We are a consumer toy brand adding a remote-controlled bulldozer to our range of build-it-yourself kits. It is a tracked vehicle with a front blade, a cab and a load bed, made for us under contract and sold at a middle price, so cost matters but it must not feel flimsy.

1. Volume: 50,000 a year.
2. Ready to drive, it stays within 265 mm long, 175 mm wide and 135 mm high at all times. It weighs at most 750 g with cells.
3. It drives both ways and turns on the spot on dry, hard indoor floors, at 0.15 m/s or more on the level. It carries or pushes 150 g.
4. The bed takes a block 35 x 45 mm.
5. It drives from the floor onto a 15 degree ramp without the blade stubbing and without help.
6. It withstands 50 N pushed backward on the blade's lip and 50 N pressed down on cab or bed. It survives a fall from a sofa seat, 0.4 m, and can be picked up by the cab.
7. It runs at 6 V on AA cells (LR6). Under IEC 62115, the battery compartment opens only with a tool and its fastener stays with the cover. A reversed cell does no harm.
8. It obeys our existing 38 kHz infrared handset, which is sold with it and is not part of this request. It has two working lamps and sound.
9. The customer builds it with a cross-head screwdriver, without glue or solder. The drives arrive assembled and closed. No electrical connection may accept the wrong kind of component.
10. Red, black and grey come from the material itself, without paint.
11. The maker is a toy moulder with hand assembly. It has no two-colour presses, and its moulds take at most four slides.

The designer's answer:

## What turning on the spot demands

Turning loads the drives harder than anything else. At the limits, 750 g plus 150 g weighs 8.8 N. With all of it resting under the wheels, 61 mm ahead of and behind the middle, and friction of 1, the sideways scrub makes 8.8 x 0.061 = 0.54 N m. Tracks 130 mm apart each need 0.54 / 0.130 = 4.2 N, or 0.12 N m at the belt's 28.3 mm driving radius.

A steered axle cannot turn on the spot, so each track gets its own motor.

## Four gear stages, motors across the vehicle

A small 130-size motor runs at 12,500 rpm on 6 V and is rated at 0.7 mN m. The driver limits its current to 0.2 V / 0.39 ohm = 0.51 A, which allows 1.65 mN m.

Three spur stages (4.3 x 4.3 x 2.5 = 46:1), at 90% each, give only 1.65 x 46.2 x 0.73 = 56 mN m at that limit, so the vehicle would not turn. A fourth stage of 4.3 brings 199:1, 0.091 N m rated and 0.22 N m at the limit. Top speed is 63 rpm, or 0.19 m/s.

A motor laid lengthwise would need a right-angle mesh. Laid across, all four stages are plain spur gears, and the two motors sit end to end across a chassis 61.8 mm wide.

The gears are moulded acetal. The last mesh carries 0.22 / 0.010 = 22 N on teeth of module 0.8 and 5 mm face. With a form factor of 0.35 that is 22 / (5 x 0.8 x 0.35) = 16 MPa. A hand forcing the wheel round is estimated to reach 0.52 N m, or 37 MPa, against about 65 for acetal. There is no slip clutch.

## A belt that needs no tensioner

Each track is one moulded TPE belt, 26.6 mm wide. Nineteen inner lugs at 22.2 mm pitch meet four ribs on each wheel, two lugs to a rib. Lug count and pitch fix the wheelbase at 122.2 mm.

A sprung idler would add a slide and a spring on each side. Instead the belt is moulded 4.8 mm short on a neutral line of 417.5 mm, so it stretches 1.15%. That should pull about 4 N a run, an estimate to be tested. The drive's largest pull is 0.22 / 0.0283 = 7.8 N, just under the two runs together, too close on an estimate to show that the slack side stays taut. TPE also relaxes, so aged belts must be measured, and moulded shorter if slack.

The tread is closed by four slides, the most this maker can use.

## Wheels carried by the drive housings

Each side is a closed gearmotor inside a two-part ABS housing that also carries both wheels. The idler turns on a moulded stub, 14.6 mm across at its root and stepping to 8 mm. I take 250 N on the wheel as the load of a fall. At the hollow root that gives 250 x 13.2 mm / 207 mm3 = 16 MPa, and at the step 250 x 4.65 / 50 = 23 MPa. The step's 0.8 mm fillet raises that about 1.7 times, to 39 MPa, near ABS's yield of about 40, so the fillet, and the chamfer in the wheel's hub that clears it, must grow before release.

The driven wheel sits on an acetal extender pressed on a 4 mm hexagon steel shaft. The extender runs in a 10 mm bearing that ends 4.75 mm short of the track's middle, which keeps the overhang small. The same wheel serves all four places.

## A blade that climbs the ramp first

When the front of the track touches a 15 degree ramp, the ramp's foot is 4 mm ahead of the axle. The blade's lip is 78 mm ahead, where the ramp is already 74 x tan 15 = 20 mm high. The lip hangs 10.4 mm above the floor, so a fixed blade would stub. Fixed at 20 mm, it would pass over low loads. A powered lift needs a third motor with its gears and driver.

So cab and blade rock together, unpowered, about a pivot 119 mm behind the lip. The ramp pushes the lip up and weight brings it back. At 8.5 degrees the lip is 28.5 mm up and 84 mm ahead of the axle, where the ramp is 21.5 mm high.

Two ears on the chassis nose stop both ends of the travel. The blade's heel stands about 0.35 mm from the nose, so a hard knock on the lip closes that gap and goes into the chassis.

The pivot is a spring bar: two acetal pins pushed apart by a coil spring compressed 7 mm at 0.37 N/mm, or 2.6 N. The cab presses down and its brackets' 30 degree ramps push the pins in. They spring 3.3 mm into the eyes, so the customer has no axle to thread.

## Colour, shells and moulds

At 50,000 a year, injection moulding suits the shells, wheels and gears; there are 35 different mouldings. Shells are ABS with mostly 1.6 mm walls and 0.5 to 1 degree of draft. At the contact pockets and the notches for the housings' eyes, where steel shuts on steel, faces lean 3 degrees.

Without two-colour presses, each colour is its own piece. The cab's dark glass is a black dome on the cab's floor, seen through openings in the red shell. That shell needs three slides, for windscreen and both sides.

The load tray is 40 x 54.5 mm at its floor.

## Cells, board and leads

Four AA cells in series lie across a bay under the chassis. A frame 0.6 mm proud of each contact admits a cell's pip but keeps its flat end off, so a reversed cell closes no circuit. Transistors on the board block reverse supply as well. The cover's M3 screw has a 2.2 mm neck in a 2.5 mm hole, so its thread cannot fall out.

The board lies in the bed. Lamps, speaker and infrared receiver are there too, so no lead crosses the moving cab. Battery and motor leads rise through one opening in the deck into two forks. The bed top's leads lie in loops so that it lifts about 45 mm with its plugs in.

Each kind of load has its own plug series or pole count. Left and right motors share one, as do the lamps, so a customer can still swap sides.

Motors, cells, switch, speaker, lamps, receiver, dowels and screws are bought.

## Building and repairing it

The factory closes the gearmotors and their housings, solders the leads and contact springs, and glues the lamps into their lenses. It fits lenses and receiver cap in the bed top, then glues the receiver in. The customer then works upward:

- contacts, nut and lid into the battery pack, then the chassis bottom;
- drive housings, then the chassis top, whose four screws also hold the housings;
- spring bar, cab, and blade from below;
- bed, board, speaker and plugs, then the bed top;
- wheels, tracks, cells and cover.

The housings are screwed from outside, so with track and wheels off, and its plug drawn in the bed, a gearmotor comes out while the chassis stays closed.

## Check against the brief

1. **Volume:** moulds suit 50,000 a year. The price is not costed.
2. **Size and mass:** size met. Length is 231 mm with the blade down and 237 mm raised, width 156.6 mm, height 118.6 mm. Mass is estimated at 580 g and could rise toward 660 g; to be weighed.
3. **Driving:** 0.19 m/s without load. With a full 6 V at the motors it stays above 0.15 while level driving takes less than 0.09 N m a side; to be tested. Pushing 150 g takes up to 1.5 x 0.0283 / 2 = 0.02 N m of that. Below 6 x 0.15 / 0.186 = 4.8 V, or 1.2 V a cell, it misses 0.15 even unloaded: the buyer must say how far down the cells it counts, or the ratio must drop. Turning with the payload at the mass limit takes 0.12 N m at a friction of 1, within the 0.22 N m limit but over the 0.091 N m rating, so long spins warm the motors, and the 0.45 A cut-off comes only at 0.18 N m: a safe spin time must be measured and set in the controller. Grippier floors are to be tested. Turns are timed, so their angle varies with floor and cells.
4. **Bed:** met, with 40 x 54.5 mm.
5. **Ramp:** clearance met, with 7 mm to spare at the raised lip. The climb itself takes 8.8 x sin 15 x 0.0283 / 2 = 0.03 N m a side, within the rating. That the ramp lifts the blade smoothly, and the tracks' grip on it, are to be tested.
6. **Knocks, leaning and falls:** to be tested, once the idler stub's fillet is larger. The pins reach 3.3 mm into the cab's brackets and have no ramp for a pull, so the force that frees the cab, and whether it harms the brackets, are to be tested too. The pins must hold a vehicle of up to 7.4 N picked up by the cab, and the pull that its tail adds by levering against the nose's ears.
7. **Cells:** 6 V, captive screw and reversed-cell protection met.
8. **Handset, lamps, sound:** receiver, lamps and speaker are drawn. The controller's program isn't in the model yet, and needs the handset's codes from the buyer; range to be tested.
9. **Kit building:** met for tools. Only its key keeps the motors' two-pole plug out of the receiver's wider three-pole socket of the same series; if a sample enters, the receiver needs another series. The left-right swap is noted above.
10. **Colour:** met.
11. **Maker's limits:** met, with four slides at most.

Two smaller points stay open. The first gear's pin is pressed in only about 1.2 mm and relies on the gear lid for its other end; it needs a deeper seat if it loosens when warm. The cab's two rear screw bosses are solid at their tops and may show slight sinks until their pilot holes go about 2 mm deeper.

design.py (build123d, millimetres) builds the pieces and their assembly, and ends with product, the parts list, where each made piece names the folder of its shop programs. Its other words: bodies: what moves as one, the first standing still; joins: how the copies of a body hold; joints: a tree, each at 0 in the pose drawn; flexible: thin and springy; stops: copies that meet at the end of a range; couples: gears, screws, belts and cables; rolls: how it runs on the floor; springs: their two ends; cables: drawn only; order: each copy with the way it comes from, and how far; show: about six seconds of the product at work; along: threaded on before the wire is fixed; carries: the load of its use; yearly: how many are made in a year; spec: the ratings, loads, sizes and flows of such a product; turn: leaves its place by turning; drives: what moves each axis; tools: tool points with their payload. Part 1 of 3:

FILE: design.py
"""Tracked bulldozer robot kit. The blade points to -y and the vehicle's left is +x.
Shells are built about the vehicle's origin, on the floor between the axles; round pieces about their own axis."""
import math
from functools import cache

from build123d import *


# Mouldings and their screws
WALL, INSIDE_R = 1.6, 0.6
CORNER_R, ROOT_R, SEAT_R = WALL / 2, WALL / 4, 0.3  # where two walls meet; at the roots of ribs and bosses; beside a screw's seat
DRAFT, FINE_DRAFT, SHUT_DRAFT = 1, 0.5, 3  # degrees: walls; bosses, ribs and bores; edges of notches and windows, where steel shuts on steel
PLAY, CRUSH = 0.2, 0.04  # a running fit; what a pressed part takes from its seat
SCREW_D, SHORT, LONG = 2.6, 8, 14
PILOT, CLEAR, BOSS, WELL = 2.1, 2.9, 5.4, 5.7  # pilot hole, through hole, boss, room for a head
WELL_OUT = 8.5
NEST = 0.8  # how far a boss enters the piece that it locates

# Wheels and tracks
WHEEL_R, DRUM_R, FLANGE_W = 27, 24.1, 3.6
WHEEL_X, WHEEL_BACK, WHEEL_FACE = 63.75, -11.25, 13.75  # the seam round the drum; both faces from it
TRACK_X = WHEEL_X + (WHEEL_BACK + WHEEL_FACE) / 2
TRACK_HALF, TRACK_CROWN, TRACK_EDGE, TRACK_WEB, TRACK_NEUTRAL = 13.3, 4, 2.3, 1.8, 1.3
TRACK_STRETCH = 1.2
CHEVRONS, LUGS, LUG_HALF, LUG_HEIGHT, LUG_PHASE = 12, 19, 8.2, 2.6, 5.3
LUG_ROOT, LUG_TIP = 4.8, 1.8  # their flanks lead the ribs in
CHEVRON_TIP, CHEVRON_WIDTH, CHEVRON_SLOPE = 7, 7.5, 0.77
RIBS, RIB_W, RIB_H, RIB_SUNK = 4, 2, 2.3, 0.35
PITCH_R = WHEEL_R + TRACK_NEUTRAL  # the track keeps its length on this line as it bends
LUG_PITCH = math.pi * PITCH_R / RIBS  # as fitted: two lugs to a rib
WHEELBASE = LUGS * LUG_PITCH / 2 - math.pi * PITCH_R
AXLE_Y, AXLE_Z = WHEELBASE / 2, WHEEL_R + TRACK_CROWN
DISH_R, DISH_LIP_R, DISH_Z, COVER_UNDER = 19.5, 24.3, 7, 4.8
BAR_L, BAR_W, BAR_TOP = 30, 6.5, 8.4
HUB_ROOM_Z, SKIRT_LEAD = COVER_UNDER + 1.25, 0.5  # the cover's chamfer clears the dish's rounded floor
SKIRT_FLAT = 19  # from the axis: room for the gate on the cover's rim
ROOT_D, JOURNAL, HUB_D = 14.6, 8, 11.6  # the hub bears on two diameters, the smaller across the track's middle
HUB_Z = (WHEEL_BACK, -3.2, 3.5)  # inner end, step, outer end
JOURNAL_TAPER = 0.01  # of the radius along the axle, on stub, extender and hub alike
KEYS, KEY_W, KEY_Z = 4, 2.4, 1.7  # the nut's keys lie in slots in the hub's end
NUT_Z, NUT_FLOOR, DRIVE_AF, HUB_FLANGE = (HUB_Z[1] + 0.9, HUB_Z[2] + 0.1), 1.3, 5, 10
WHEEL_SCREWS = [(0, 13), (0, -13)]
GATE_SPOTS, GATE_RELIEF_D, GATE_RELIEF = [(-5, 7.5), (5, -7.5)], 3.6, 0.6  # the outer half's gate stands in one of two dimples of the inner half
HOOKS, HOOK_W, HOOK_T, BARB = [(10.9, 1), (-10.9, -1)], 3.4, 1, 0.55  # place along the bar, side

# Gearmotor: four spur stages, 199 to 1, listed from the output toward the motor
PINION_Z, SHIFT, BACKLASH = 10, 0.4, 0.1
FINE, COARSE = (0.5, 43, -SHIFT), (0.8, 25, 0)  # a wheel's module, teeth and shift
STAGES, CENTRES, GEAR_FACES = (COARSE, FINE, FINE, FINE), (14.3, 13.25, 13.25, 13.25), (5, 2.8, 1.4, 1.4)
TRAIN_ANGLES = (145, 161, 180, 167)
TRAIN = [(AXLE_Y, AXLE_Z)]
for centres, angle in zip(CENTRES, TRAIN_ANGLES):
    TRAIN.append((TRAIN[-1][0] + centres * math.cos(math.radians(angle)), TRAIN[-1][1] + centres * math.sin(math.radians(angle))))
MOTOR_Y, MOTOR_Z = TRAIN[-1]
MOTOR_D, MOTOR_FLATS, MOTOR_L, MOTOR_BOSS, MOTOR_TABS, SOCKET_L = 20.1, 15.1, 25, 6.1, 6.6, 7  # 130-size motor
MOTOR_SHAFT_D, MOTOR_SHAFT_L = 2, 9
CASE_X, CASE_WALL, LID_X, GEAR_GAP, END_PLAY = 32.8, 1.4, 46.9, 0.3, 0.15
GEAR_X = [LID_X - END_PLAY - sum(GEAR_FACES[:k + 1]) - k * GEAR_GAP for k in range(4)]
GEAR_LENGTH, THIRD_LENGTH = GEAR_FACES[2] + GEAR_GAP + GEAR_FACES[1] + 0.1, GEAR_FACES[1] + GEAR_GAP + GEAR_FACES[0]
PINION_X, PINION_FACE, PINION_HUB = CASE_X + 1.9, 3.4, 4
PIN_D, PIN_SEAT, PIN_HOLE = 2, 1.97, 2.05  # ISO 2338 pins, pressed to the floors of the case's bosses, and shut in by the lid
PIN_X, PIN_L, PIN_ROOM = (34.9, 33.7, 33.7), (14, 12, 12), 0.6  # the room takes their 0.5 of tolerance in length
PIN_BOSS, PIN_COLLAR = 5.4, 3.9
PIN_SLOT = 2.45  # the long pin locates the lid; the short ones stand in slots this long, which point at it and bear the teeth's force on their flanks
SHAFT_AF, SHAFT_X, SHAFT_L, SHAFT_JOURNAL, SHAFT_SEAT = 4, 34.6, 23, 3, 1.2  # its shoulder stops this deep in the output gear
SHAFT_JOURNAL_L = GEAR_X[0] + SHAFT_SEAT - SHAFT_X
OUTPUT_HUB, CASE_SPIGOT = 7.6, 7
CASE = [(-2, 30.4, 8), (38.6, 30.4, 2), (56.4, 18.4, 12.6), (73.7, 18.4, 12.6), (73.7, 56.6, 14), (-2, 56.6, 6)]
CASE_SCREWS, CASE_BOSS_X = [(63.2, 47.3), (6.5, 38)], 44.5

# Motor housings
POD_X = (31.2, 39, 50)  # inner face, seam, outer face
POD = [(-70.2, 22, 9), (-52, 22, 8), (-44, 28.4, 8), (37.9, 28.4, 4), (55.6, 16.4, 14), (83.2, 16.4, 14), (83.2, 59, 23), (-64, 59, 3), (-70.2, 53, 3)]
POD_SCREWS, POD_RIBS = [(-45, 37), (-7, 39), (78.5, 33)], (-33, -20)
POD_PAD_Z = (52, 54.5)  # over each eye, a pad leans on the chassis
NOSE_D, NOSE_X, BEARING_D, COLLAR_D, COLLAR_X = 14.2, WHEEL_X + HUB_Z[1] - PLAY, 10, 12, (48.5, 50)
COLLAR_FLAT = 5.3  # from the axis: the gate stands on this flat, clear of lid and housing
SLEEVE_GAP, SLEEVE_WALL = 1.8, 1.5
EYE_X, EYE_Y, EYE_W, EYE_T, EYE_REACH = 23.5, (-40, 48), 15, 3, 8
LOW_EYE_Z, EYE_FOOT = (35.4, 38.8), 7.8  # the lower eye takes the wheel's moment, round the boss's foot
EYES = [(s * EYE_X, y) for s in (1, -1) for y in EYE_Y]

# Chassis and battery pack
BODY_HALF, BODY_FRONT, BODY_REAR = 30.9, -66, 80
CHASSIS = [(-BODY_HALF, BODY_FRONT, 5), (BODY_HALF, BODY_FRONT, 5), (BODY_HALF, BODY_REAR, 5), (-BODY_HALF, BODY_REAR, 5)]
BELLY_Z, PACK_Z, FLOOR_Z, SEAM_Z, DECK_Z, BED_Z = 12.5, 30.5, 33.6, round(MOTOR_Z, 1), 54, 61.5
DECK = [(-70, 40), (-70, 45), (-58, DECK_Z, 3), (-6, DECK_Z, 2), (1, BED_Z, 2), (85, BED_Z), (85, 40)]
DECK_RIBS = (11, 16, 20, 23.4, 26.9)
KEEL_X, KEEL_Y, KEEL_Z = 4.9, (BODY_FRONT + 1, -5.5, 28, BODY_REAR - 1), 42.5  # two ribs between the motors, and their cross ribs
STOP_X, STOP_W, STOP_FRONT = 14.4, 2.4, -74.5  # two ears on the nose end the blade's travel both ways
PACK_HALF, PACK_REAR = 30.6, 77
PACK = [(-PACK_HALF, BODY_FRONT + 0.3, 5), (PACK_HALF, BODY_FRONT + 0.3, 5), (PACK_HALF, PACK_REAR, 5), (-PACK_HALF, PACK_REAR, 5)]
BELLY = [(-70, 36), (-70, 27), (-63, BELLY_Z, 3), (48, BELLY_Z, 20), (82, 20.5), (82, 36)]
PACK_SCREWS = [(x, y) for x in (22, -22) for y in (-53, 36)]
CELL_D, CELL_L, CELL_PITCH, CELL_Z = 14.3, 50.3, 16.2, 21.5  # AA cell, IEC LR6
BAY_Y, BAY_HALF, BAY_TOP = -10, 28.7, PACK_Z - WALL
BAY_FRONT, BAY_REAR = BAY_Y - 2 * CELL_PITCH, BAY_Y + 2 * CELL_PITCH
CELL_Y = [BAY_Y + (k - 1.5) * CELL_PITCH for k in range(4)]
CELLS = [((-1) ** k, y) for k, y in enumerate(CELL_Y)]  # the side of each cell's plus
DIVIDER_L, DIVIDER_T, DIVIDER_Z = 2 * BAY_HALF + WALL, 1.5, CELL_Z - 2  # they tie the side walls, and keep each cell's pip before the opening of its frame
END_RIBS, END_RIB_W = (25, -20), 1.2  # these do so at the bay's end walls; their places, toward the cell's plus
DOOR_TABS, DOOR_TAB_W, DOOR_EAR_W, DOOR_SCREW, DOOR_WELL = (13, -13), 9, 10, (0, BAY_REAR + 6), 2.6
CAPTIVE_D, CAPTIVE_L, CAPTIVE_NECK, CAPTIVE_NECK_L, CAPTIVE_HEAD, CAPTIVE_HOLE = 3, 10, 2.2, 6, 5.6, 2.5  # its thread is run through the cover's hole, and keeps it there (IEC 62115)
DOOR_NUT_AF, DOOR_NUT_H, DOOR_NUT_Z = 5.5, 2.4, BELLY_Z + DOOR_WELL + CAPTIVE_NECK_L + 0.4  # ISO 4032 M3
STRIP, CONTACT_W, CONTACT_EAR, CONTACT_DROP, CONTACT_BAND = 0.46, 5.9, 2.4, 4.8, 1.6
GUARD_W, GUARD_PROUD = 10.4, 0.6  # a frame round each contact lets in a cell's pip (5.5 x 1), but not its flat end
CONTACT_X = BAY_HALF - STRIP
CELL_SPRING = dict(wire=0.5, outer=4.8, active_coils=4, free_length=9.5, fitted_length=round(2 * CONTACT_X - CELL_L, 2))
BATTERY_WAY, CABLE_WAY = (0, 16.5, 8, 10), (0, 16.5, 18, 11)  # x, y, width, length

# Cab connector, a spring bar
PIVOT_Y, PIVOT_Z, CAB_LIFT = -20, 60, 8.5  # the ears stop it half a degree before the cab would meet the bed
CONNECTOR_HALF, CONNECTOR_END, CONNECTOR_R, CONNECTOR_EAR = 17, 3, 5.4, 9.2
PIVOT_D, PIVOT_L, PIVOT_FLANGE, PIVOT_FLANGE_L, PIVOT_SPIGOT = 4.8, 6.6, 7.4, 2.5, 4
PIVOT_X = CONNECTOR_HALF - CONNECTOR_END
PIVOT_SPRING = dict(wire=0.5, outer=6, active_coils=10, free_length=30, fitted_length=2 * (PIVOT_X - PIVOT_FLANGE_L))
CONNECTOR_SCREWS = [(0, PIVOT_Y + s * CONNECTOR_EAR) for s in (1, -1)]
BRACKET_X, BRACKET_T, BRACKET_HALF, BRACKET_SCREW_X, BRACKET_PITCH = CONNECTOR_HALF + 0.3, 4, 9.5, 32, 12
BRACKET_FOOT, BRACKET_RAMP, PIVOT_DOME = 8.8, 30, 1.4  # the foot reaches this far under the pivot, and its ramp, in degrees, pushes the pin in

# Cab: facets as a point and an outward normal; arms as rows of y, half width, height, shoulder radius
WINDSCREEN = ((0, -76.3, 69.5), (0, -1, 0.59))
CAB_SIDE = ((19, -50, 109), (1, -0.08, 0.135))
CAB_BACK = [((0, -20.6, 110.8), (0, 1, 0.55)), ((0, -1.3, 67), (0, 1, 0.05))]
CAB_ROOF = [((0, -48.7, 112), (0, -0.59, 0.81)), ((0, -48.7, 112), (0, 0.035, 1)), ((19, -50, 108.8), (0.62, -0.03, 0.78))]
ARMS = [(-96, 26.2, 50.8, 2.5), (-90, 27.3, 56.3, 2.6), (-83, 29, 61.8, 3), (-75, 31.3, 67, 3.5), (-64, 34.3, 72.9, 4), (-46, 38, 80.3, 5), (-29, 39.8, 85.8, 5.5), (-17, 40.4, 88.6, 5.5), (-7, 40.4, 88.4, 5.5), (2, 40.4, 85, 5.5)]
ARM_LEAN = 9  # degrees
CAB_PLAN = [(-60, 20), (-60, -92.6), (-18.5, -92.6, 2), (-15, -89.4, 2), (15, -89.4, 2), (18.5, -92.6, 2), (60, -92.6), (60, 20)]
CAB_Z = 67
CAB_SILL = [(-100, 50.3), (-92, 50.3), (-78, 59, 30), (-48, CAB_Z, 100), (10, CAB_Z)]
SCREEN_PANEL = [(-19.2, 67.8, 5), (19.2, 67.8, 5), (16, 107, 2), (-16, 107, 2)]
PILLAR_R = 0.5  # inside the cab's pillars and roof
SLOT_W, SLOT_H, SLOT_Z, SLOT_PITCH, SLOTS = 25.4, 4.2, 74.9, 6.2, 4
SIDE_PANEL = [(-65.8, 75.9, 1), (-42.3, 83.8), (-39.7, 87.7), (-24, 92.4), (-25.8, 106.5, 1.5), (-48.8, 106.8, 1.5), (-67.2, 78.4, 1)]
SIDE_WINDOW = [(-65.3, 76.8), (-42.7, 84.4), (-40.1, 88.3), (-24.7, 92.9), (-25.5, 99.2), (-54.9, 96.1), (-66.3, 78.6)]
PANEL_DEPTH, PANEL_BEVEL, RIVET_R, RIVET_H = 0.5, 55, 0.9, 0.45
CAB_EDGE_R, CAB_NOSE_R = 1.8, 1
SCREEN_FOOT, SCREEN_FOOT_R, APRON_RAKE, CABIN_Z = 64.8, 13, 38, 60  # the windscreen sweeps out into the hood
RIVET_TOP, RIVET_LOW, RIVET_BOTTOM = (14.2, 104.3), (16.9, 73), (14.2, 70)
SIDE_RIVETS = [(-46.3 + 6.1 * k, 104.8) for k in range(4)] + [(-48.9, 101.6), (-51.3, 98.2)]
HEADLAMP = [(25.6, -84.6), (19, -84.6), (15.8, -87.6), (19.4, -91), (24.6, -91.2)]
HEADLAMP_EYES = [(22.6, -88.2, 3.4), (19.3, -87, 2.2)]
LINER_TOP, LINER_BACK, LINER_R = 102, -22, 2
CAB_SCREWS, CAB_PAD_Z = [(28, -59), (-28, -59)], 62.5
BRACKET_SCREWS = [(s * BRACKET_SCREW_X, PIVOT_Y + t * BRACKET_PITCH / 2) for s in (1, -1) for t in (1, -1)]
SEAT_Y, SEAT_HALF, FOOT_W = (-85, -67.7), 19, 5.8  # the two cross walls that the blade is screwed against

# Blade
BLADE_HALF, BLADE_T, BLADE_R, CHEEK_T, BLADE_EDGE_R, BLADE_BLEND_R = 53.5, 2, 26.5, 2.3, 0.8, 1
BLADE_LIP, BLADE_BACK, BLADE_Z, BLADE_TOP = -139.3, -100, 10.4, 51.2
SCOOP = [(-150, BLADE_Z - 0.2), (BLADE_BACK - 1.9, BLADE_Z + 0.6, BLADE_R), (BLADE_BACK + 0.7, 60)]  # the mould parts along its back, which leans 3 degrees
CHEEK = [(BLADE_LIP, 5), (BLADE_LIP + 0.2, 20.3, 2), (-107.3, 24, 21), (-102.6, BLADE_TOP, 1.6), (-90, BLADE_TOP), (-90, 5)]
LIP_NOTCH, LIP_T = (26.5, 42.5, 2), 1.1  # from, to, depth
TAB_HALF, TAB_TOP, TAB_Y = 12.3, 54.3, (-101.75, -95)
BEAM_END, WEB = BODY_FRONT - PLAY, 1.8
BLADE_SCREWS = [(7, -75), (-7, -75)]
LUG_Y, LUG_Z = -73, (29, 31.5)  # the foot of the blade's heel, which rises against the ears
HEEL = [(LUG_Y, LUG_Z[0]), (-20, LUG_Z[0]), (-20, 60), (LUG_Y - 1.7, 60)]

# Bed
BED_FRONT = ((0, -13, 111), (0, -1, -0.39))
BED_UPPER = ((33, -12, 107), (1, 0.125, 0.3))
BED_LOWER = ((44, 6, 62), (1, 0.135, 0.11))
ROOF_Z, TAIL_Z = 111, 98
BED_PROFILE = [(-30, 50), (-30, ROOF_Z), (0, ROOF_Z, 14), (16.5, 103, 10), (64.5, 93.4, 3), (68.5, TAIL_Z, 3.5), (79.5, TAIL_Z, 3.5), (81, 74.5), (84, 73, 2), (88, 65, 4), (88.5, 50)]
BED_EDGE_R, BED_FRONT_R = 3, 1
BED_PANEL, PANEL_PROUD = [(-30, 40), (100, 40), (100, 69), (14, 89.5), (1.5, 100), (-30, 100)], 2.4
TRAY, TRAY_Z = [(-20, 15, 3), (20, 15, 3), (20, 69.5, 3), (-20, 69.5, 3)], 85.6
BED_SCREWS, BED_BOSS_Z = [(x, y) for x in (16, -16) for y in (19.3, 65.2)], 69.5
LAMP_X, HOOD_Y, HOOD_TOP, HOOD_WALL = 17.2, (-13, -3.2), 118.6, 1.3
HOOD_BASE, HOOD_CROWN = 10.6, 7.2  # half widths
HOOD_R, HOOD_BEZEL = 1, 0.6
LENS_T, PRISM_W, FLUTE_PITCH, FLUTE_DEPTH = 1.7, 5.6, 1.4, 0.3
LED_Y, LED_Z, LED_D, PRISM_Z = -7.1, 106.4, 3, 114.3  # the LED shines up, and a 45 degree face of the lens turns its beam out of the window
VENT = [(23.4, 105.6, 2), (28.5, 105.6, 2), (31.8, 96), (36.8, 82.5, 1.5), (31, 82.5, 2), (25.2, 90.5, 2)]
VENT_RIM, VENT_RIM_H = 1.7, 0.7
MESH_PITCH, MESH_OPEN = (3, 4.6), 0.6
CAP_Y, CAP_L, CAP_W, CAP_H = 74.4, 9.8, 5.6, 3.6
CAP_LEG, CAP_LEG_W, CAP_BARB, RECEIVER, RECEIVER_Z = 5.2, 2.6, 0.5, (6.8, 3, 3.2), TAIL_Z + CAP_H - 1.1
CAP_ROOM = 0.25  # between its barbs and their catches
RECEIVER_ROOM = 0.3  # in the cap's pocket, over the receiver's length and width

# Board, speaker and switch
BOARD_L, BOARD_W, BOARD_R, BOARD_T, BOARD_Y, BOARD_Z = 60, 34, 2, 1.6, 42, 72.5
BOARD_TAB_W, BOARD_TAB_END = 20, 34.8  # carries the switch to the tail
BOARD_OUTLINE = [(-BOARD_L / 2, -BOARD_W / 2), (BOARD_L / 2, -BOARD_W / 2), (BOARD_L / 2, BOARD_W / 2), (BOARD_TAB_W / 2, BOARD_W / 2), (BOARD_TAB_W / 2, BOARD_TAB_END)]
BOARD_OUTLINE = [(x, y, BOARD_R) for x, y in BOARD_OUTLINE + [(-x, y) for x, y in BOARD_OUTLINE[:1:-1]]]
BOARD_SCREWS, BOARD_PEGS = [(17.5, 12.5), (-17.5, -12.5)], [(-17.5, 12.5), (17.5, -12.5)]
# Each kind of load has a plug series or pole count of its own: pitch, length beyond the pins, depth, its offset from the pins, height, mated height, pin, hole
SERIES = {"XH": (2.5, 4.9, 5.75, -0.53, 7, 9.8, 0.64, 1), "PH": (2, 3.9, 4.5, -0.55, 6, 8, 0.5, 0.75),
          "ZH": (1.5, 3, 3.5, -0.45, 4.5, 5.6, 0.5, 0.73), "PicoBlade": (1.25, 3, 3.2, 0.45, 4.2, 5.7, 0.32, 0.5)}
SOCKET_X, SENSE_OHMS = 25.5, 0.39
SOCKETS = {"battery": ("XH", 2, SOCKET_X, 5.5, 90), "left motor": ("PH", 2, SOCKET_X, -3.9, 90), "right motor": ("PH", 2, -SOCKET_X, -3.9, -90),
           "left lamp": ("ZH", 2, SOCKET_X, -11.7, 90), "right lamp": ("ZH", 2, -SOCKET_X, -11.7, -90),
           "speaker": ("PicoBlade", 2, 0, -14, 0), "receiver": ("PH", 3, -SOCKET_X, 9, -90)}  # series, poles, x, y, turn
SLIDE_SWITCH_L, SLIDE_SWITCH_W, SLIDE_SWITCH_H, SLIDE_SWITCH_TURN = 12.7, 6.9, 8, -90
SLIDE_SWITCH_MID = SLIDE_SWITCH_W / 2
SLIDE_SWITCH_LEVER, SLIDE_SWITCH_LEVER_X, SLIDE_SWITCH_LEVER_Y, SLIDE_SWITCH_TRAVEL, SLIDE_SWITCH_WAYS = 4, 4, 3, 4, 2
SLIDE_SWITCH_PINS, SLIDE_SWITCH_PEGS, SLIDE_SWITCH_PIN = [[-4.7, -3.2], [0, -3.2], [4.7, -3.2]], [-6.2, 6.2], 1.2
SWITCH_Y, SWITCH_HOLE, KNOB, KNOB_END = 31.3, 1.6, (6.6, 5.6), 82.8
SPEAKER_D, SPEAKER_Y, SPEAKER_Z, SPEAKER_RIM_T = 28, 4.6, 88, 1.1  # it stands behind the bed's front wall, and plays through slots in it
CRADLE_TOP, GRILLE_R, GRILLE_PITCH = 95, 11.5, 3.4
POWER_LEAD, FORK_X, FORK_Y, FORK_Z = 1.2, 11.5, CABLE_WAY[1] - 3.5, 70.8  # two forks grip the battery and motor leads

XY, SIDE = Plane.XY, Plane.YZ
SUB, KEEP = Mode.SUBTRACT, Mode.INTERSECT
ON_BASE = (Align.CENTER, Align.CENTER, Align.MIN)


# ---------------------------------------------------------------- sketches and features

def winding(corners):
    """1 if the corners run anticlockwise, else -1."""
    return int(math.copysign(1, sum(a[0] * b[1] - a[1] * b[0] for a, b in zip(corners, corners[1:] + corners[:1]))))


def outline(corners):
    """A sketch through corners (u, v) or (u, v, radius)."""
    corners = corners[::winding(corners)]
    spots, ends = [Vector(c[0], c[1]) for c in corners], []
    for k, corner in enumerate(corners):
        at, radius = spots[k], corner[2] if len(corner) > 2 else 0
        back, on = (spots[k - 1] - at).normalized(), (spots[(k + 1) % len(spots)] - at).normalized()
        half = math.radians(back.get_angle(on)) / 2
        reach = radius / math.tan(half)
        ends.append((at + back * reach, at + (back + on).normalized() * (radius / math.sin(half) - radius), at + on * reach) if radius else (at, at, at))
    edges = []
    for (start, middle, end), after in zip(ends, ends[1:] + ends[:1]):
        if start != end:
            edges.append(Edge.make_three_point_arc(start, middle, end))
        if (after[0] - end).length > 1e-6:
            edges.append(Edge.make_line(end, after[0]))
    return Face(Wire(edges))


def inset(corners, by):
    """The same corners, moved inward."""
    spots, turn, moved = [Vector(c[0], c[1]) for c in corners], winding(corners), []
    for k, corner in enumerate(corners):
        before, after = (spots[k] - spots[k - 1]).normalized(), (spots[(k + 1) % len(spots)] - spots[k]).normalized()
        inward = Vector(-before.Y - after.Y, before.X + after.X) * (turn / (1 + before.dot(after)))
        radius = corner[2] - math.copysign(1, turn * before.cross(after).Z) * by if len(corner) > 2 and corner[2] else 0
        moved.append((corner[0] + inward.X * by, corner[1] + inward.Y * by, radius if radius > 0.25 else 0))
    return moved


def oblong(u, v, length, width, radius=0):
    return [(u + a * length / 2, v + b * width / 2, radius) for a, b in ((-1, -1), (1, -1), (1, 1), (-1, 1))]


def hexagon(across_flats):
    radius = across_flats / math.sqrt(3)
    return [(radius * math.cos(k * math.pi / 3), radius * math.sin(k * math.pi / 3)) for k in range(6)]


def slope(degrees):
    return math.tan(math.radians(degrees))


def prism(plane, corners, start, end, draft=0):
    """An extrusion that has these corners at start and narrows by the draft toward end; a negative draft widens it."""
    if draft < 0:
        return prism(plane, inset(corners, abs(end - start) * slope(draft)), end, start, -draft)
    if end < start:
        return prism(Plane(plane.origin, plane.x_dir, -plane.z_dir), [(c[0], -c[1], *c[2:]) for c in corners], -start, -end, draft)
    way = Vector(0, 0, end - start)
    solid = Solid.extrude_taper(outline(corners), way, draft) if draft else Solid.extrude(outline(corners), way)
    return solid.moved(plane.offset(start).location)


def corners_of(solid, inside=True, least=30):
    """The edges at which a solid's faces turn by more than the least angle: its inside corners, or its outside ones."""
    met, found = {}, []
    for face in solid.faces():
        for edge in face.edges():
            other = met.setdefault(edge, face)
            if other != face:
                first, second = face.normal_at(edge @ 0.5), other.normal_at(edge @ 0.5)
                if first.get_angle(second) > least and (first.cross(second).dot(edge % 0.5) < 0) == inside:
                    found.append(edge)
    return ShapeList(found)


def rounded(solid, radius, where, least=30):
    """A body or a room with those of its outside corners rounded whose middles lie there."""
    solid = solid.solids()[0]
    return solid.fillet(radius, corners_of(solid, False, least).filter_by(lambda edge: where(edge @ 0.5)))


def roots(solid, plane, level):
    """The inside corners that lie on a floor, so far from this plane."""
    return corners_of(solid).filter_by(lambda edge: all(abs(plane.to_local_coords(edge @ t).Z - level) < 0.01 for t in (0, 0.5, 1)))


def tub(plane, corners, rim, floor):
    """The room inside a shell: drafted from its rim, and rounded at its floor."""
    room = prism(plane, corners, rim, floor, DRAFT)
    bottom = max(room.faces(), key=lambda face: (face.center() - plane.origin).dot(plane.z_dir) * (floor - rim))
    return room.fillet(INSIDE_R, bottom.edges())


def lengthwise(corners, front, rear, draft=0):
    """An extrusion along y of corners (x, z)."""
    return prism(Plane.XZ, corners, -front, -rear, draft)


def across(corners, half=70):
    """An extrusion of a side profile (y, z) through the whole vehicle."""
    return prism(SIDE, corners, -half, half)


def posts(plane, spots, diameter, start, end, draft=0):
    """Round bosses or holes of this diameter at start, narrowing by the draft toward end."""
    height, way = abs(end - start), plane.z_dir * math.copysign(1, end - start)
    seats = [Plane(plane.from_local_coords((u, v, start)), plane.x_dir, way) for u, v in spots]
    return [Solid.make_cone(diameter / 2, diameter / 2 - height * slope(draft), height, seat) if draft else Solid.make_cylinder(diameter / 2, height, seat) for seat in seats]


def turned(corners):
    """A revolve about z of corners (radius, z)."""
    return Solid.revolve(outline(corners).moved(Plane.XZ.location), 360, Axis.Z)


def pilots(plane, spots, mouth, floor):
    """Holes for self-tapping screws, with a lead-in."""
    depth, way = abs(floor - mouth), plane.z_dir * math.copysign(1, floor - mouth)
    hole = turned([(0, 0), (PILOT / 2 + 0.35, 0), (PILOT / 2, 0.5), (PILOT / 2 - depth * slope(FINE_DRAFT), depth), (0, depth)])
    return [hole.moved(Plane(plane.from_local_coords((u, v, mouth)), plane.x_dir, way).location) for u, v in spots]


def both(*solids):
    """These solids and their twins on the other side of the vehicle."""
    return [*solids, *(solid.mirror(SIDE) for solid in solids)]


def facet_plane(facet, sunk=0):
    point, normal = Vector(facet[0]), Vector(facet[1]).normalized()
    return Plane(point - normal * sunk, z_dir=normal)


def behind(solid, facets, sunk=0):
    """What is left of a solid behind these facets; one that looks sideways stands on both sides."""
    for (x, y, z), (a, b, c) in facets:
        for side in (1, -1) if a else (1,):
            solid = solid.split(facet_plane(((side * x, y, z), (side * a, b, c)), sunk), Keep.BOTTOM)
    return solid


def pocket(cutter, facet, depth):
    """A cutter that ends so deep under a facet."""
    return cutter.split(facet_plane(facet, depth), Keep.TOP)


def on_facet(facet, sunk, start, way):
    return facet_plane(facet, sunk).intersect(Axis(start, way))


def on_plane(corners, facet, plane):
    """Corners (u, v) of a plane, cast square to it onto a facet."""
    face = facet_plane(facet)
    return [(*tuple(face.to_local_coords(on_facet(facet, 0, plane.from_local_coords(c[:2]), plane.z_dir)))[:2], *c[2:]) for c in corners]


def motor_prism(grow, start, end, draft=0):
    """The motor's outline, a circle with two flats, grown all round and extruded along x."""
    flats = prism(SIDE, oblong(MOTOR_Y, MOTOR_Z, 2 * MOTOR_D, MOTOR_FLATS + 2 * grow), start, end, draft)
    return (flats & posts(SIDE, [TRAIN[-1]], MOTOR_D + 2 * grow, start, end, draft)[0]).solids()[0]


def mirrored(piece):
    with BuildPart() as twin:
        mirror(piece, about=SIDE)
    return twin.part


# ---------------------------------------------------------------- wheels and tracks: z is the axle, 0 the wheel's seam or the track's middle

BAR = oblong(0, 0, BAR_L, BAR_W, 2.4)


def round_drum(solid):
    return [solid.rotate(Axis.Z, 360 / RIBS * k) for k in range(RIBS)]


def hook_windows(start, end):
    return [prism(XY, oblong(x, side * (BAR_W / 2 + 1), HOOK_W + 0.6, 2), start, end) for x, side in HOOKS]


def key_bars(width, start, end):
    """The hub's slots, or the nut's keys in them."""
    bar = prism(XY, oblong(0, 0, HUB_D + 2, width), start, end)
    return [bar.rotate(Axis.Z, 45 + 360 / KEYS * k) for k in range(KEYS // 2)]


def make_wheel_inside():
    back, step = WHEEL_BACK, WHEEL_BACK + FLANGE_W
    hub_start, hub_step, hub_end = HUB_Z
    root, bore = (ROOT_D + PLAY) / 2, (JOURNAL + PLAY) / 2
    narrowest = bore - JOURNAL_TAPER * (KEY_Z - hub_step)
    with BuildPart() as wheel:
        add(turned([(narrowest, KEY_Z), (narrowest, hub_end - 0.2), (narrowest + 0.2, hub_end), (HUB_D / 2 - 0.45, hub_end), (HUB_D / 2 - 0.05, hub_end - 0.4), (HUB_D / 2, 0),
                    (DRUM_R, 0), (DRUM_R + 0.15, step, INSIDE_R), (WHEEL_R - 0.05, step, 0.6), (WHEEL_R, back), (WHEEL_R - WALL, back), (WHEEL_R - WALL - 0.05, step - WALL, CORNER_R),
                    (DRUM_R - WALL + 0.15, step - WALL), (DRUM_R - WALL, -WALL, CORNER_R), (root + 1.5, -WALL, CORNER_R), (root + 1.4, hub_start), (root + 0.4, hub_start), (root, hub_start + 0.4),
                    (root - JOURNAL_TAPER * (hub_step - hub_start), hub_step, ROOT_R), (bore + 0.5, hub_step), (bore, hub_step + 0.5)]))
        add(key_bars(KEY_W + 0.1, KEY_Z, hub_end), mode=SUB)
        rib = [(DRUM_R - RIB_SUNK, -RIB_W / 2), (DRUM_R + RIB_H, -RIB_W / 2, 0.9), (DRUM_R + RIB_H, RIB_W / 2, 0.9), (DRUM_R - RIB_SUNK, RIB_W / 2)]  # drives the track's lugs, and keys the outer half
        add(round_drum(prism(XY, rib, step - 0.5, WHEEL_FACE - FLANGE_W - 0.1, FINE_DRAFT)))
        spoke = prism(XY, oblong((root + DRUM_R) / 2, 0, DRUM_R - root - 1.6, 1.1), -WALL + 0.5, -6, FINE_DRAFT)
        add([spoke.rotate(Axis.Z, 45 + 90 * k) for k in range(4)])
        add(posts(XY, WHEEL_SCREWS, BOSS, 0, -7.6, FINE_DRAFT) + posts(XY, WHEEL_SCREWS, BOSS - 0.6, 0, NEST))
        fillet(roots(wheel.part, XY, -WALL), ROOT_R)
        add(pilots(XY, WHEEL_SCREWS, NEST, -6.6), mode=SUB)
        add([prism(XY, oblong(x, side * 3.9, HOOK_W + 0.6, 3.2), -WALL - 0.2, 0.2) for x, side in HOOKS], mode=SUB)  # room for the cover's hooks
        add(posts(XY, GATE_SPOTS, GATE_RELIEF_D, 0, -GATE_RELIEF, 20), mode=SUB)
    return wheel.part


def hub_room():
    """For the hub and its screw."""
    return posts(XY, [(0, 0)], HUB_D + PLAY, 0, HUB_ROOM_Z, FINE_DRAFT)[0]


def make_wheel_outside():
    face, step, inner = WHEEL_FACE, WHEEL_FACE - FLANGE_W, DISH_R + 1.5
    with BuildPart() as wheel:
        add(turned([(0, 0), (inner, 0), (inner + 0.15, DISH_Z - 0.8), (DRUM_R - 1.55, step - 0.9, ROOT_R), (DRUM_R - 1.4, 0), (DRUM_R, 0), (DRUM_R + 0.15, step), (DRUM_R + 0.35, face - 1.9, 0.5),
                    (WHEEL_R - 1.35, face - 1.9, 0.5), (WHEEL_R - 1.25, step), (WHEEL_R, step), (WHEEL_R - 0.05, face, 1.2), (DISH_LIP_R, face, 1), (DISH_R + 0.1, DISH_Z), (DISH_R, WALL, INSIDE_R), (0, WALL)]))
        add(round_drum(prism(XY, oblong(DRUM_R + 1, 0, 2 + 2 * RIB_SUNK, RIB_W + 0.1), 0, step, FINE_DRAFT)), mode=SUB)
        seam = prism(Plane.XZ, [(DISH_R - 0.5, DISH_Z + 0.1), (DISH_R + 0.5, DISH_Z + 0.1), (DISH_LIP_R + 0.3, face - 0.35), (WHEEL_R + 1, face - 0.35), (WHEEL_R + 1, face + 1), (DISH_R - 0.5, face + 1)], -0.3, 0.3)
        add(round_drum(seam), mode=SUB)
        add(prism(XY, BAR, WALL, BAR_TOP, FINE_DRAFT))
        fillet(wheel.faces().filter_by(Axis.Z).filter_by(lambda f: abs(f.center().Z - BAR_TOP) < 0.01).edges(), 0.7)
        add(tub(XY, inset(BAR, 1.4), 0, BAR_TOP - 1.4), mode=SUB)
        add(hub_room(), mode=SUB)
        add(posts(XY, WHEEL_SCREWS, WELL_OUT - 1, WALL, WALL + NEST))
        add(posts(XY, WHEEL_SCREWS, BOSS - 0.45, 0, NEST) + posts(XY, WHEEL_SCREWS, CLEAR, 0, 3), mode=SUB)
        add(hook_windows(0, WALL), mode=SUB)
    return wheel.part


def make_wheel_cover():
    rim, slot = DISH_R - 0.15, BAR_W / 2 + 0.15
    with BuildPart() as cover:
        add(turned([(0, COVER_UNDER), (14.6, COVER_UNDER), (15.6, DISH_Z - 1.3, CORNER_R), (rim - 1.5, DISH_Z - 1.3, CORNER_R), (rim - 1.4, WALL), (rim - SKIRT_LEAD, WALL), (rim, WALL + SKIRT_LEAD), (rim - 0.1, DISH_Z + 0.1, 0.6),
                    (15, DISH_Z + 0.1), (14, COVER_UNDER + 1.3), (0, COVER_UNDER + 1.3)]))
        add(prism(XY, oblong(SKIRT_FLAT + 1, 0, 2, 20), WALL + SKIRT_LEAD, 9, -FINE_DRAFT) + prism(XY, oblong(SKIRT_FLAT + 1, 0, 2, 20), WALL + SKIRT_LEAD, 0), mode=SUB)
        add(prism(XY, inset(BAR, -0.15), 0, 9, -DRAFT), mode=SUB)
        add(prism(XY, oblong(0, 0, BAR_L + 1.8, 3.2), 0, 9, -DRAFT), mode=SUB)  # a file's tip levers it off here
        for x, side in HOOKS:
            root = slot + COVER_UNDER * slope(DRAFT)
            hook = [(root, COVER_UNDER), (root + HOOK_T, COVER_UNDER), (slot + HOOK_T - 0.05, -2), (slot + 0.2, -2), (slot - BARB, -0.7), (slot - BARB, -0.15), (slot, 0)]
            add(across([(side * y, z) for y, z in hook]) & prism(XY, oblong(x, 0, HOOK_W, 20), COVER_UNDER, -3, SHUT_DRAFT))
    return cover.part


def make_wheel_nut():
    """A keyed bush in the hub's outer bore."""
    start, end = NUT_Z
    with BuildPart() as nut:
        add(posts(XY, [(0, 0)], JOURNAL, end, start, FINE_DRAFT))
        chamfer(nut.faces().sort_by(Axis.Z)[0].edges(), 0.2)
        add([bar & posts(XY, [(0, 0)], HUB_D - 0.4, KEY_Z, end)[0] for bar in key_bars(KEY_W, KEY_Z, end)])
        add(prism(XY, hexagon(DRIVE_AF + 0.05), end - NUT_FLOOR, start, -FINE_DRAFT), mode=SUB)
        add(posts(XY, [(0, 0)], CLEAR, start, end), mode=SUB)
    return nut.part


TRACK_SPAN = WHEELBASE - 2 * TRACK_STRETCH
TRACK_LENGTH = 2 * TRACK_SPAN + 2 * math.pi * PITCH_R


def on_track(run):
    """A plane on the track's inner face, so far along its neutral line from the top of the wheel at +x: x along it, y across, z outward."""
    laps, run = divmod(run, TRACK_LENGTH / 2)
    wrap = min(run / PITCH_R, math.pi)
    outward, onward = Vector(math.sin(wrap), math.cos(wrap)), Vector(math.cos(wrap), -math.sin(wrap))
    origin = Vector(TRACK_SPAN / 2, 0) + outward * WHEEL_R + onward * (run - wrap * PITCH_R)
    return Rot(0, 0, 180 * laps) * Plane(origin, onward, outward).location


def tread_groove(run, corners):
    """A cutter whose corners (along, across) follow the track, so that its walls stand square to it on the wheels too."""
    seat, faces = on_track(run), []
    normals = [(seat.inverse() * on_track(run + corner[0])).z_axis for corner in corners]
    for level in (-5, TRACK_CROWN + 1):
        spots = [(XY.offset(level).intersect(normal).X, *corner[1:]) for normal, corner in zip(normals, corners)]
        faces.append(outline(spots).moved(seat * Pos(0, 0, level)))
    return Solid.make_loft([face.outer_wire() for face in faces], ruled=True)


def make_track():
    with BuildSketch(Plane.YZ.offset(TRACK_SPAN / 2)) as section:
        with BuildLine():
            Polyline((WHEEL_R + TRACK_EDGE, -TRACK_HALF), (WHEEL_R, -TRACK_HALF), (WHEEL_R, TRACK_HALF), (WHEEL_R + TRACK_EDGE, TRACK_HALF))
            ThreePointArc((WHEEL_R + TRACK_EDGE, TRACK_HALF), (WHEEL_R + TRACK_CROWN, 0), (WHEEL_R + TRACK_EDGE, -TRACK_HALF))
        make_face()
    reach = TRACK_HALF + 1
    outer, inner = (reach + CHEVRON_TIP) * CHEVRON_SLOPE, (reach + CHEVRON_TIP - CHEVRON_WIDTH) * CHEVRON_SLOPE
    chevron = [(0, -CHEVRON_TIP, 2.5), (outer, reach), (inner, reach), (0, CHEVRON_WIDTH - CHEVRON_TIP, 1), (-inner, reach), (-outer, reach)]
    chevrons = [[(c[0], side * c[1], *c[2:]) for c in chevron] for side in (1, -1)]
    web = prism(XY, oblong(0, 0, TRACK_SPAN + 2 * (WHEEL_R + TRACK_WEB), 2 * (WHEEL_R + TRACK_WEB), WHEEL_R + TRACK_WEB), -20, 20)
    lug = prism(Plane.XZ, [(-LUG_ROOT / 2, 0.5), (LUG_ROOT / 2, 0.5), (LUG_TIP / 2, -LUG_HEIGHT, 0.9), (-LUG_TIP / 2, -LUG_HEIGHT, 0.9)], -LUG_HALF, LUG_HALF)
    with BuildPart() as track:
        revolve(section.sketch, Axis((TRACK_SPAN / 2, 0, 0), (0, 0, -1)), 180)
        extrude(section.sketch, TRACK_SPAN, dir=(-1, 0, 0))
        add(track.part.rotate(Axis.Z, 180))
        add([tread_groove((k + 0.6) * TRACK_LENGTH / CHEVRONS / 2, chevrons[k % 2]) - web for k in range(2 * CHEVRONS)], mode=SUB)
        add([lug.moved(on_track(LUG_PHASE + k * TRACK_LENGTH / LUGS)) for k in range(LUGS)])
    return track.part


# ---------------------------------------------------------------- gearmotor

def gear_sketch(module, teeth, shift, addendum=1):
    """Involute teeth at 20 degrees, with round roots; one points along +x."""
    pitch = module * teeth / 2
    base, root, tip = pitch * math.cos(math.radians(20)), pitch - module * (1.25 - shift), pitch + module * (addendum + shift)
    involute = lambda radius: math.tan(a := math.acos(min(base / radius, 1))) - a
    half = lambda radius: (module * (math.pi / 2 + 2 * shift * slope(20)) - BACKLASH / 2) / (2 * pitch) + involute(pitch) - involute(radius)
    spot = lambda radius, turn: Vector(radius * math.cos(turn), radius * math.sin(turn))
    step, flank, edges = 2 * math.pi / teeth, (base, base + 0.4 * (tip - base), tip), []
    for k in range(teeth):
        rising, falling = ([spot(r, k * step + side * half(r)) for r in flank] for side in (-1, 1))
        edges += [Edge.make_three_point_arc(*rising), Edge.make_line(rising[2], falling[2]), Edge.make_three_point_arc(*falling[::-1]),
                  Edge.make_three_point_arc(falling[0], spot(root, (k + 0.5) * step), spot(base, (k + 1) * step - half(base)))]
    return Face(Wire(edges))


def led_in(diameter, depth, lead=0.3, draft=0):
    """A round hole along +z, chamfered at its mouth."""
    return turned([(0, 0), (diameter / 2 + lead, 0), (diameter / 2, lead), (diameter / 2 - (depth - lead) * slope(draft), depth), (0, depth)])


def pin_slot(spot, depth, lead=0.3):
    """A slot along +z for the pin at this spot, chamfered at its mouth."""
    corners = oblong(0, 0, PIN_SLOT, PIN_HOLE, PIN_HOLE / 2)
    slot = prism(XY, corners, lead, depth) + prism(XY, corners, lead, 0, -45)
    return slot.rotate(Axis.Z, math.degrees(math.atan2(TRAIN[1][1] - spot[1], TRAIN[1][0] - spot[0])))


def along_x(solid, x, spot, way=1):
    """A solid whose z is laid along x, or against it."""
    return solid.moved(Plane((x, *spot), SIDE.x_dir, SIDE.z_dir * way).location)


def make_pinion():
    """Pressed on until the shaft meets the bore's floor; its tips pass the hole for the motor's boss."""
    depth = CASE_X + MOTOR_SHAFT_L - PINION_X
    with BuildPart() as pinion:
        extrude(gear_sketch(FINE[0], PINION_Z, SHIFT, 0.7), PINION_FACE)
        add(posts(XY, [(0, 0)], PINION_HUB, PINION_FACE, depth + 1, FINE_DRAFT))
        add(led_in(MOTOR_SHAFT_D - CRUSH, depth, 0.2), mode=SUB)
    return pinion.part


def stepped_gear(stage, length):
    """The wheel of one stage, and the pinion of the next slower."""
    with BuildPart() as gear:
        extrude(gear_sketch(*STAGES[stage]), GEAR_FACES[stage])
        extrude(gear_sketch(STAGES[stage - 1][0], PINION_Z, SHIFT, 0.9), length)
        add(led_in(PIN_D + 0.15, length), mode=SUB)
    return gear.part


def make_compound_gear():
    return stepped_gear(2, GEAR_LENGTH)


def make_third_gear():
    return stepped_gear(1, THIRD_LENGTH)


def make_output_gear():
    length = LID_X + CASE_WALL - 0.1 - GEAR_X[0]
    with BuildPart() as gear:
        extrude(gear_sketch(*COARSE), GEAR_FACES[0])
        add(posts(XY, [(0, 0)], 14.4, GEAR_FACES[0], 2, DRAFT), mode=SUB)
        Cylinder(OUTPUT_HUB / 2, length, align=ON_BASE)
        chamfer(gear.edges().group_by(Axis.Z)[-1], 0.3)
        add([prism(XY, hexagon(SHAFT_AF - CRUSH), SHAFT_SEAT, length), *posts(XY, [(0, 0)], SHAFT_JOURNAL - CRUSH, 0, SHAFT_SEAT)], mode=SUB)  # keyed and pressed on the hexagon, up to its shoulder
    return gear.part


def make_output_shaft():
    journal, corner = SHAFT_JOURNAL / 2, SHAFT_AF / 2 + 0.5
    with BuildPart() as shaft:
        add(prism(XY, hexagon(SHAFT_AF), 0, SHAFT_L))
        add(turned([(0, 0), (journal - 0.3, 0), (journal, 0.3), (journal, SHAFT_JOURNAL_L, 0.2), (corner - 0.6, SHAFT_JOURNAL_L), (corner, SHAFT_JOURNAL_L + 0.6),
                    (corner, SHAFT_L - 0.8), (corner - 0.8, SHAFT_L), (0, SHAFT_L)]), mode=KEEP)
    return shaft.part


def motor_ribs():
    """Six ribs in the socket, on which the motor's can is pressed."""
    mouth, ramp = CASE_X - SOCKET_L, CASE_X - SOCKET_L + 2.5
    bars = [oblong(MOTOR_Y, MOTOR_Z, 30, 1.2), *(oblong(MOTOR_Y + y, MOTOR_Z, 1.2, 30) for y in (4, -4))]
    ring = motor_prism(1, CASE_X, mouth + 0.3) - motor_prism(-CRUSH / 2, CASE_X, ramp) - motor_prism(-CRUSH / 2, ramp, mouth, -8)
    return [rib for bar in bars for rib in (ring & prism(SIDE, bar, CASE_X, mouth, FINE_DRAFT)).solids()]


@cache
def make_left_gear_case():
    floor = CASE_X + CASE_WALL
    with BuildPart() as case:
        add(prism(SIDE, CASE, LID_X, CASE_X, DRAFT))
        add(tub(SIDE, inset(CASE, 1.3), LID_X, floor), mode=SUB)
        add(motor_prism(1.4, CASE_X, CASE_X - SOCKET_L, DRAFT))
        fillet(roots(case.part, SIDE, CASE_X), ROOT_R)
        add(rounded(motor_prism(0.1, CASE_X, CASE_X - SOCKET_L, -DRAFT), CORNER_R, lambda at: at.X > CASE_X - SOCKET_L + 1), mode=SUB)
        add(motor_ribs())
        add(posts(SIDE, TRAIN[4:], MOTOR_BOSS + 0.1, CASE_X, floor), mode=SUB)  # centres the motor by its boss
        for spot, x, wheel_x, pin_x in zip(TRAIN[1:4], GEAR_X[1:], [*GEAR_X[2:], GEAR_X[3] + PLAY], PIN_X):  # the next wheel sweeps past each collar
            add(posts(SIDE, [spot], PIN_BOSS, wheel_x - GEAR_GAP, floor, -FINE_DRAFT) + posts(SIDE, [spot], PIN_COLLAR, x - 0.1, floor, -FINE_DRAFT))
            add(along_x(led_in(PIN_SEAT, x - 0.1 - pin_x, 0.1), x - 0.1, spot, -1), mode=SUB)
        thrust = GEAR_X[0] - 0.1
        add(posts(SIDE, TRAIN[:1], 5.6, thrust, floor, -FINE_DRAFT))
        add(along_x(led_in(SHAFT_JOURNAL + PLAY, thrust - SHAFT_X + PLAY, draft=FINE_DRAFT), thrust, TRAIN[0], -1), mode=SUB)
        add(posts(SIDE, TRAIN[:1], CASE_SPIGOT, CASE_X, POD_X[0] + 0.1, DRAFT))  # holds the shaft's inner end in the housing
        add(posts(SIDE, TRAIN[:1], CASE_SPIGOT - 2.4, POD_X[0], CASE_X, DRAFT), mode=SUB)
        add(posts(SIDE, CASE_SCREWS, BOSS, CASE_BOSS_X, floor, -FINE_DRAFT))
        fillet(roots(case.part, SIDE, floor), ROOT_R)
        add(pilots(SIDE, CASE_SCREWS, CASE_BOSS_X, floor + 0.4), mode=SUB)
    return case.part

@cache
def make_left_gear_lid():
    top = LID_X + CASE_WALL
    mouths, floors = [x + GEAR_LENGTH + END_PLAY for x in GEAR_X[2:]], [x + length + PIN_ROOM for x, length in zip(PIN_X, PIN_L)]
    with BuildPart() as lid:
        add(prism(SIDE, CASE, LID_X, top, DRAFT))
        for spot, x in zip(TRAIN[2:4], mouths):
            add(posts(SIDE, [spot], 4.6, x, LID_X, -FINE_DRAFT))
        add(posts(SIDE, TRAIN[1:2], PIN_BOSS, top, floors[0] + 1, DRAFT))  # holds the last pin's end in the housing
        add(posts(SIDE, CASE_SCREWS, 8, CASE_BOSS_X - NEST, LID_X, -DRAFT))
        add(posts(SIDE, CASE_SCREWS, 5.4, CASE_BOSS_X + CASE_WALL, top, -DRAFT) + posts(SIDE, CASE_SCREWS, CLEAR, CASE_BOSS_X, top), mode=SUB)
        add([along_x(led_in(BOSS + 0.3, NEST, 0.2), CASE_BOSS_X - NEST, spot) for spot in CASE_SCREWS], mode=SUB)  # the case's bosses lead it onto the pins
        add(along_x(led_in(PIN_HOLE, floors[0] - LID_X), LID_X, TRAIN[1]), mode=SUB)
        add([along_x(pin_slot(spot, floor - x), x, spot) for spot, x, floor in zip(TRAIN[2:4], mouths, floors[1:])], mode=SUB)
        add(posts(SIDE, TRAIN[:1], OUTPUT_HUB + PLAY, LID_X, top), mode=SUB)
    return lid.part


def make_right_gear_case():
    return mirrored(make_left_gear_case())


def make_right_gear_lid():
    return mirrored(make_left_gear_lid())


def make_shaft_extender():
    """z = 0 is the collar's back. Pressed on the output shaft, it makes one axle with it."""
    collar, shoulder, tip = (x - COLLAR_X[0] for x in (COLLAR_X[1], WHEEL_X + HUB_Z[1], WHEEL_X + NUT_Z[1] - NUT_FLOOR - 0.1))
    bearing, pilot, grip = BEARING_D / 2 - (shoulder - collar) * JOURNAL_TAPER, NUT_Z[0] - HUB_Z[1] - 0.1, hexagon(SHAFT_AF - CRUSH)
    with BuildPart() as extender:
        add(turned([(0, 0), (COLLAR_D / 2, 0), (COLLAR_D / 2, collar), (BEARING_D / 2, collar), (bearing, shoulder), (JOURNAL / 2 + 0.05, shoulder), (JOURNAL / 2 + 0.05, shoulder + pilot), (0, shoulder + pilot)]))
        add(prism(XY, oblong(COLLAR_FLAT + 1, 0, 2, COLLAR_D), 0, collar), mode=SUB)
        add(prism(XY, hexagon(DRIVE_AF), tip, shoulder + pilot, -FINE_DRAFT))
        chamfer(extender.faces().sort_by(Axis.Z)[-1].edges(), 0.3)
        add([prism(XY, grip, SHAFT_X + SHAFT_L - COLLAR_X[0], collar), prism(XY, grip, collar, 0, -15)], mode=SUB)
        add(pilots(XY, [(0, 0)], tip, tip - 7.2), mode=SUB)
    return extender.part


# ---------------------------------------------------------------- motor housings

def housing_shell(face):
    """A tray from the housings' seam to one of their faces."""
    seam = POD_X[1]
    with BuildPart() as shell:
        add(prism(SIDE, POD, seam, face, DRAFT))
        fillet(shell.faces().sort_by(Axis.X)[-(face > seam)].edges(), 1.5)
        add(tub(SIDE, inset(POD, WALL), seam, face + math.copysign(WALL, seam - face)), mode=SUB)
    return shell.part


def eye_holes(spots, start=LOW_EYE_Z[0] - 1):
    """The holes of an upper and a lower eye, in one line."""
    foot, boss, step = (EYE_FOOT + PLAY) / 2, (BOSS + PLAY) / 2, LOW_EYE_Z[1] + 1
    return [Pos(*spot) * turned([(0, start), (foot, start), (foot, step), (boss, step + 1), (boss, SEAM_Z + 1), (0, SEAM_Z + 1)]) for spot in spots]


@cache
def make_left_housing_inside():
    face, seam, _ = POD_X
    motor_end = CASE_X - MOTOR_L - 0.3
    with BuildPart() as housing:
        add(housing_shell(face))
        add(motor_prism(SLEEVE_GAP + SLEEVE_WALL, face + WALL, motor_end - 1.4, DRAFT))
        add(rounded(motor_prism(SLEEVE_GAP, face + WALL, motor_end, DRAFT), CORNER_R, lambda at: at.X < face), mode=SUB)
        add(prism(SIDE, oblong(MOTOR_Y, MOTOR_Z, 16.5, 9, 2), motor_end - 2, motor_end + 1), mode=SUB)
        for y in EYE_Y:
            for low, high in ((SEAM_Z - EYE_T, SEAM_Z), LOW_EYE_Z):
                add(prism(SIDE, oblong(y, (low + high) / 2, EYE_W, high - low), face, EYE_X - EYE_REACH, FINE_DRAFT))
        fillet(roots(housing.part, SIDE, face).filter_by(lambda edge: abs((edge @ 0.5).Y - MOTOR_Y) > MOTOR_D), ROOT_R)  # the eyes' roots
        add(posts(SIDE, list(zip(EYE_Y, POD_PAD_Z)), 5, face, BODY_HALF, DRAFT))
        add(posts(SIDE, TRAIN[:1], CASE_SPIGOT + 0.15, face, face + WALL), mode=SUB)
        add(eye_holes(EYES[:2]), mode=SUB)
        add(posts(SIDE, POD_SCREWS, BOSS, seam + NEST, face + 1, -FINE_DRAFT))
        fillet(roots(housing.part, SIDE, face + WALL).filter_by(lambda edge: (edge @ 0.5).Y < MOTOR_Y), ROOT_R)
        add(prism(SIDE, oblong(POD_SCREWS[-1][0] + 2.4, POD_SCREWS[-1][1], 2.6, 3.6), seam, face + 1, -FINE_DRAFT))  # ties the last boss to the wall
        add(pilots(SIDE, POD_SCREWS, seam + NEST, face + WALL - 0.3), mode=SUB)
    return housing.part


@cache
def make_left_housing_outside():
    _, seam, face = POD_X
    idler, drive, wall = (-AXLE_Y, AXLE_Z), TRAIN[0], face - WALL
    start, stub_end = WHEEL_X + HUB_Z[0] - 0.7, WHEEL_X + HUB_Z[2] + PLAY
    root, tip = ROOT_D / 2 - JOURNAL_TAPER * (NOSE_X - start), JOURNAL / 2 - JOURNAL_TAPER * (stub_end - NOSE_X)
    with BuildPart() as housing:
        add(housing_shell(face))
        add(along_x(turned([(0, wall), (ROOT_D / 2 + 1.4, wall), (ROOT_D / 2 + 1.3, face), (ROOT_D / 2, start, 1.5), (root, NOSE_X - 0.4), (root - 0.4, NOSE_X), (JOURNAL / 2, NOSE_X, 0.8),
                            (tip, stub_end - 0.4), (tip - 0.4, stub_end), (0, stub_end)]), 0, idler))
        add(posts(SIDE, [idler], ROOT_D - 3.6, wall, NOSE_X - 2.7, DRAFT), mode=SUB)
        braces = (oblong(-AXLE_Y, 40.5, 1.3, 35), oblong(-57.5, AXLE_Z, 23, 1.3))
        inside = prism(SIDE, inset(POD, WALL / 2), face - 7, face - 1) + posts(SIDE, [idler], ROOT_D - 2, face - 1, NOSE_X - 2)
        add([prism(SIDE, brace, NOSE_X - 2, face - 7, FINE_DRAFT) & inside for brace in braces])
        add(pilots(SIDE, [idler], stub_end, stub_end - SHORT - 0.7), mode=SUB)
        add(along_x(turned([(0, face), (NOSE_D / 2 + 1.9, face), (NOSE_D / 2, start + 0.4, 1.5), (NOSE_D / 2 - 0.1, NOSE_X - 0.1), (0, NOSE_X - 0.1)]), 0, drive))  # the drive's bearing
        add(posts(SIDE, [drive], COLLAR_D + 0.4, wall, COLLAR_X[1] + 0.1) + posts(SIDE, [drive], BEARING_D + 0.15, face, NOSE_X, math.degrees(JOURNAL_TAPER)), mode=SUB)
        add(posts(SIDE, TRAIN[1:2], PIN_BOSS + 0.15, wall, face), mode=SUB)
        add(posts(SIDE, POD_SCREWS, WELL_OUT, seam, face - 1.5, -DRAFT))  # screwed from outside, so that the gearmotor comes out with the chassis closed
        add(posts(SIDE, POD_SCREWS, WELL, seam + NEST + WALL, face, -DRAFT), mode=SUB)
        add(posts(SIDE, POD_SCREWS, BOSS + 0.15, seam, seam + NEST) + posts(SIDE, POD_SCREWS, CLEAR, seam, face), mode=SUB)
        add([prism(SIDE, oblong(y, 43.7, 1.1, 28.4), face - 1, face - 5, FINE_DRAFT) for y in POD_RIBS])  # ribs
    return housing.part


def make_right_housing_inside():
    return mirrored(make_left_housing_inside())


def make_right_housing_outside():
    return mirrored(make_left_housing_outside())


# ---------------------------------------------------------------- chassis and battery pack

def wall_notches(eyes):
    """Where the motor sleeves, and the housings' eyes, pass the chassis walls."""
    inner, outer = BODY_HALF - WALL - 0.6, BODY_HALF + 2
    notches = [motor_prism(SLEEVE_GAP + SLEEVE_WALL + 0.1, inner, outer)]
    if eyes:
        notches += [prism(XY, oblong((inner + outer) / 2, y, outer - inner + 0.6, EYE_W + 0.3), FLOOR_Z + WALL, SEAM_Z + 1, -SHUT_DRAFT) for y in EYE_Y]
    return both(*notches)
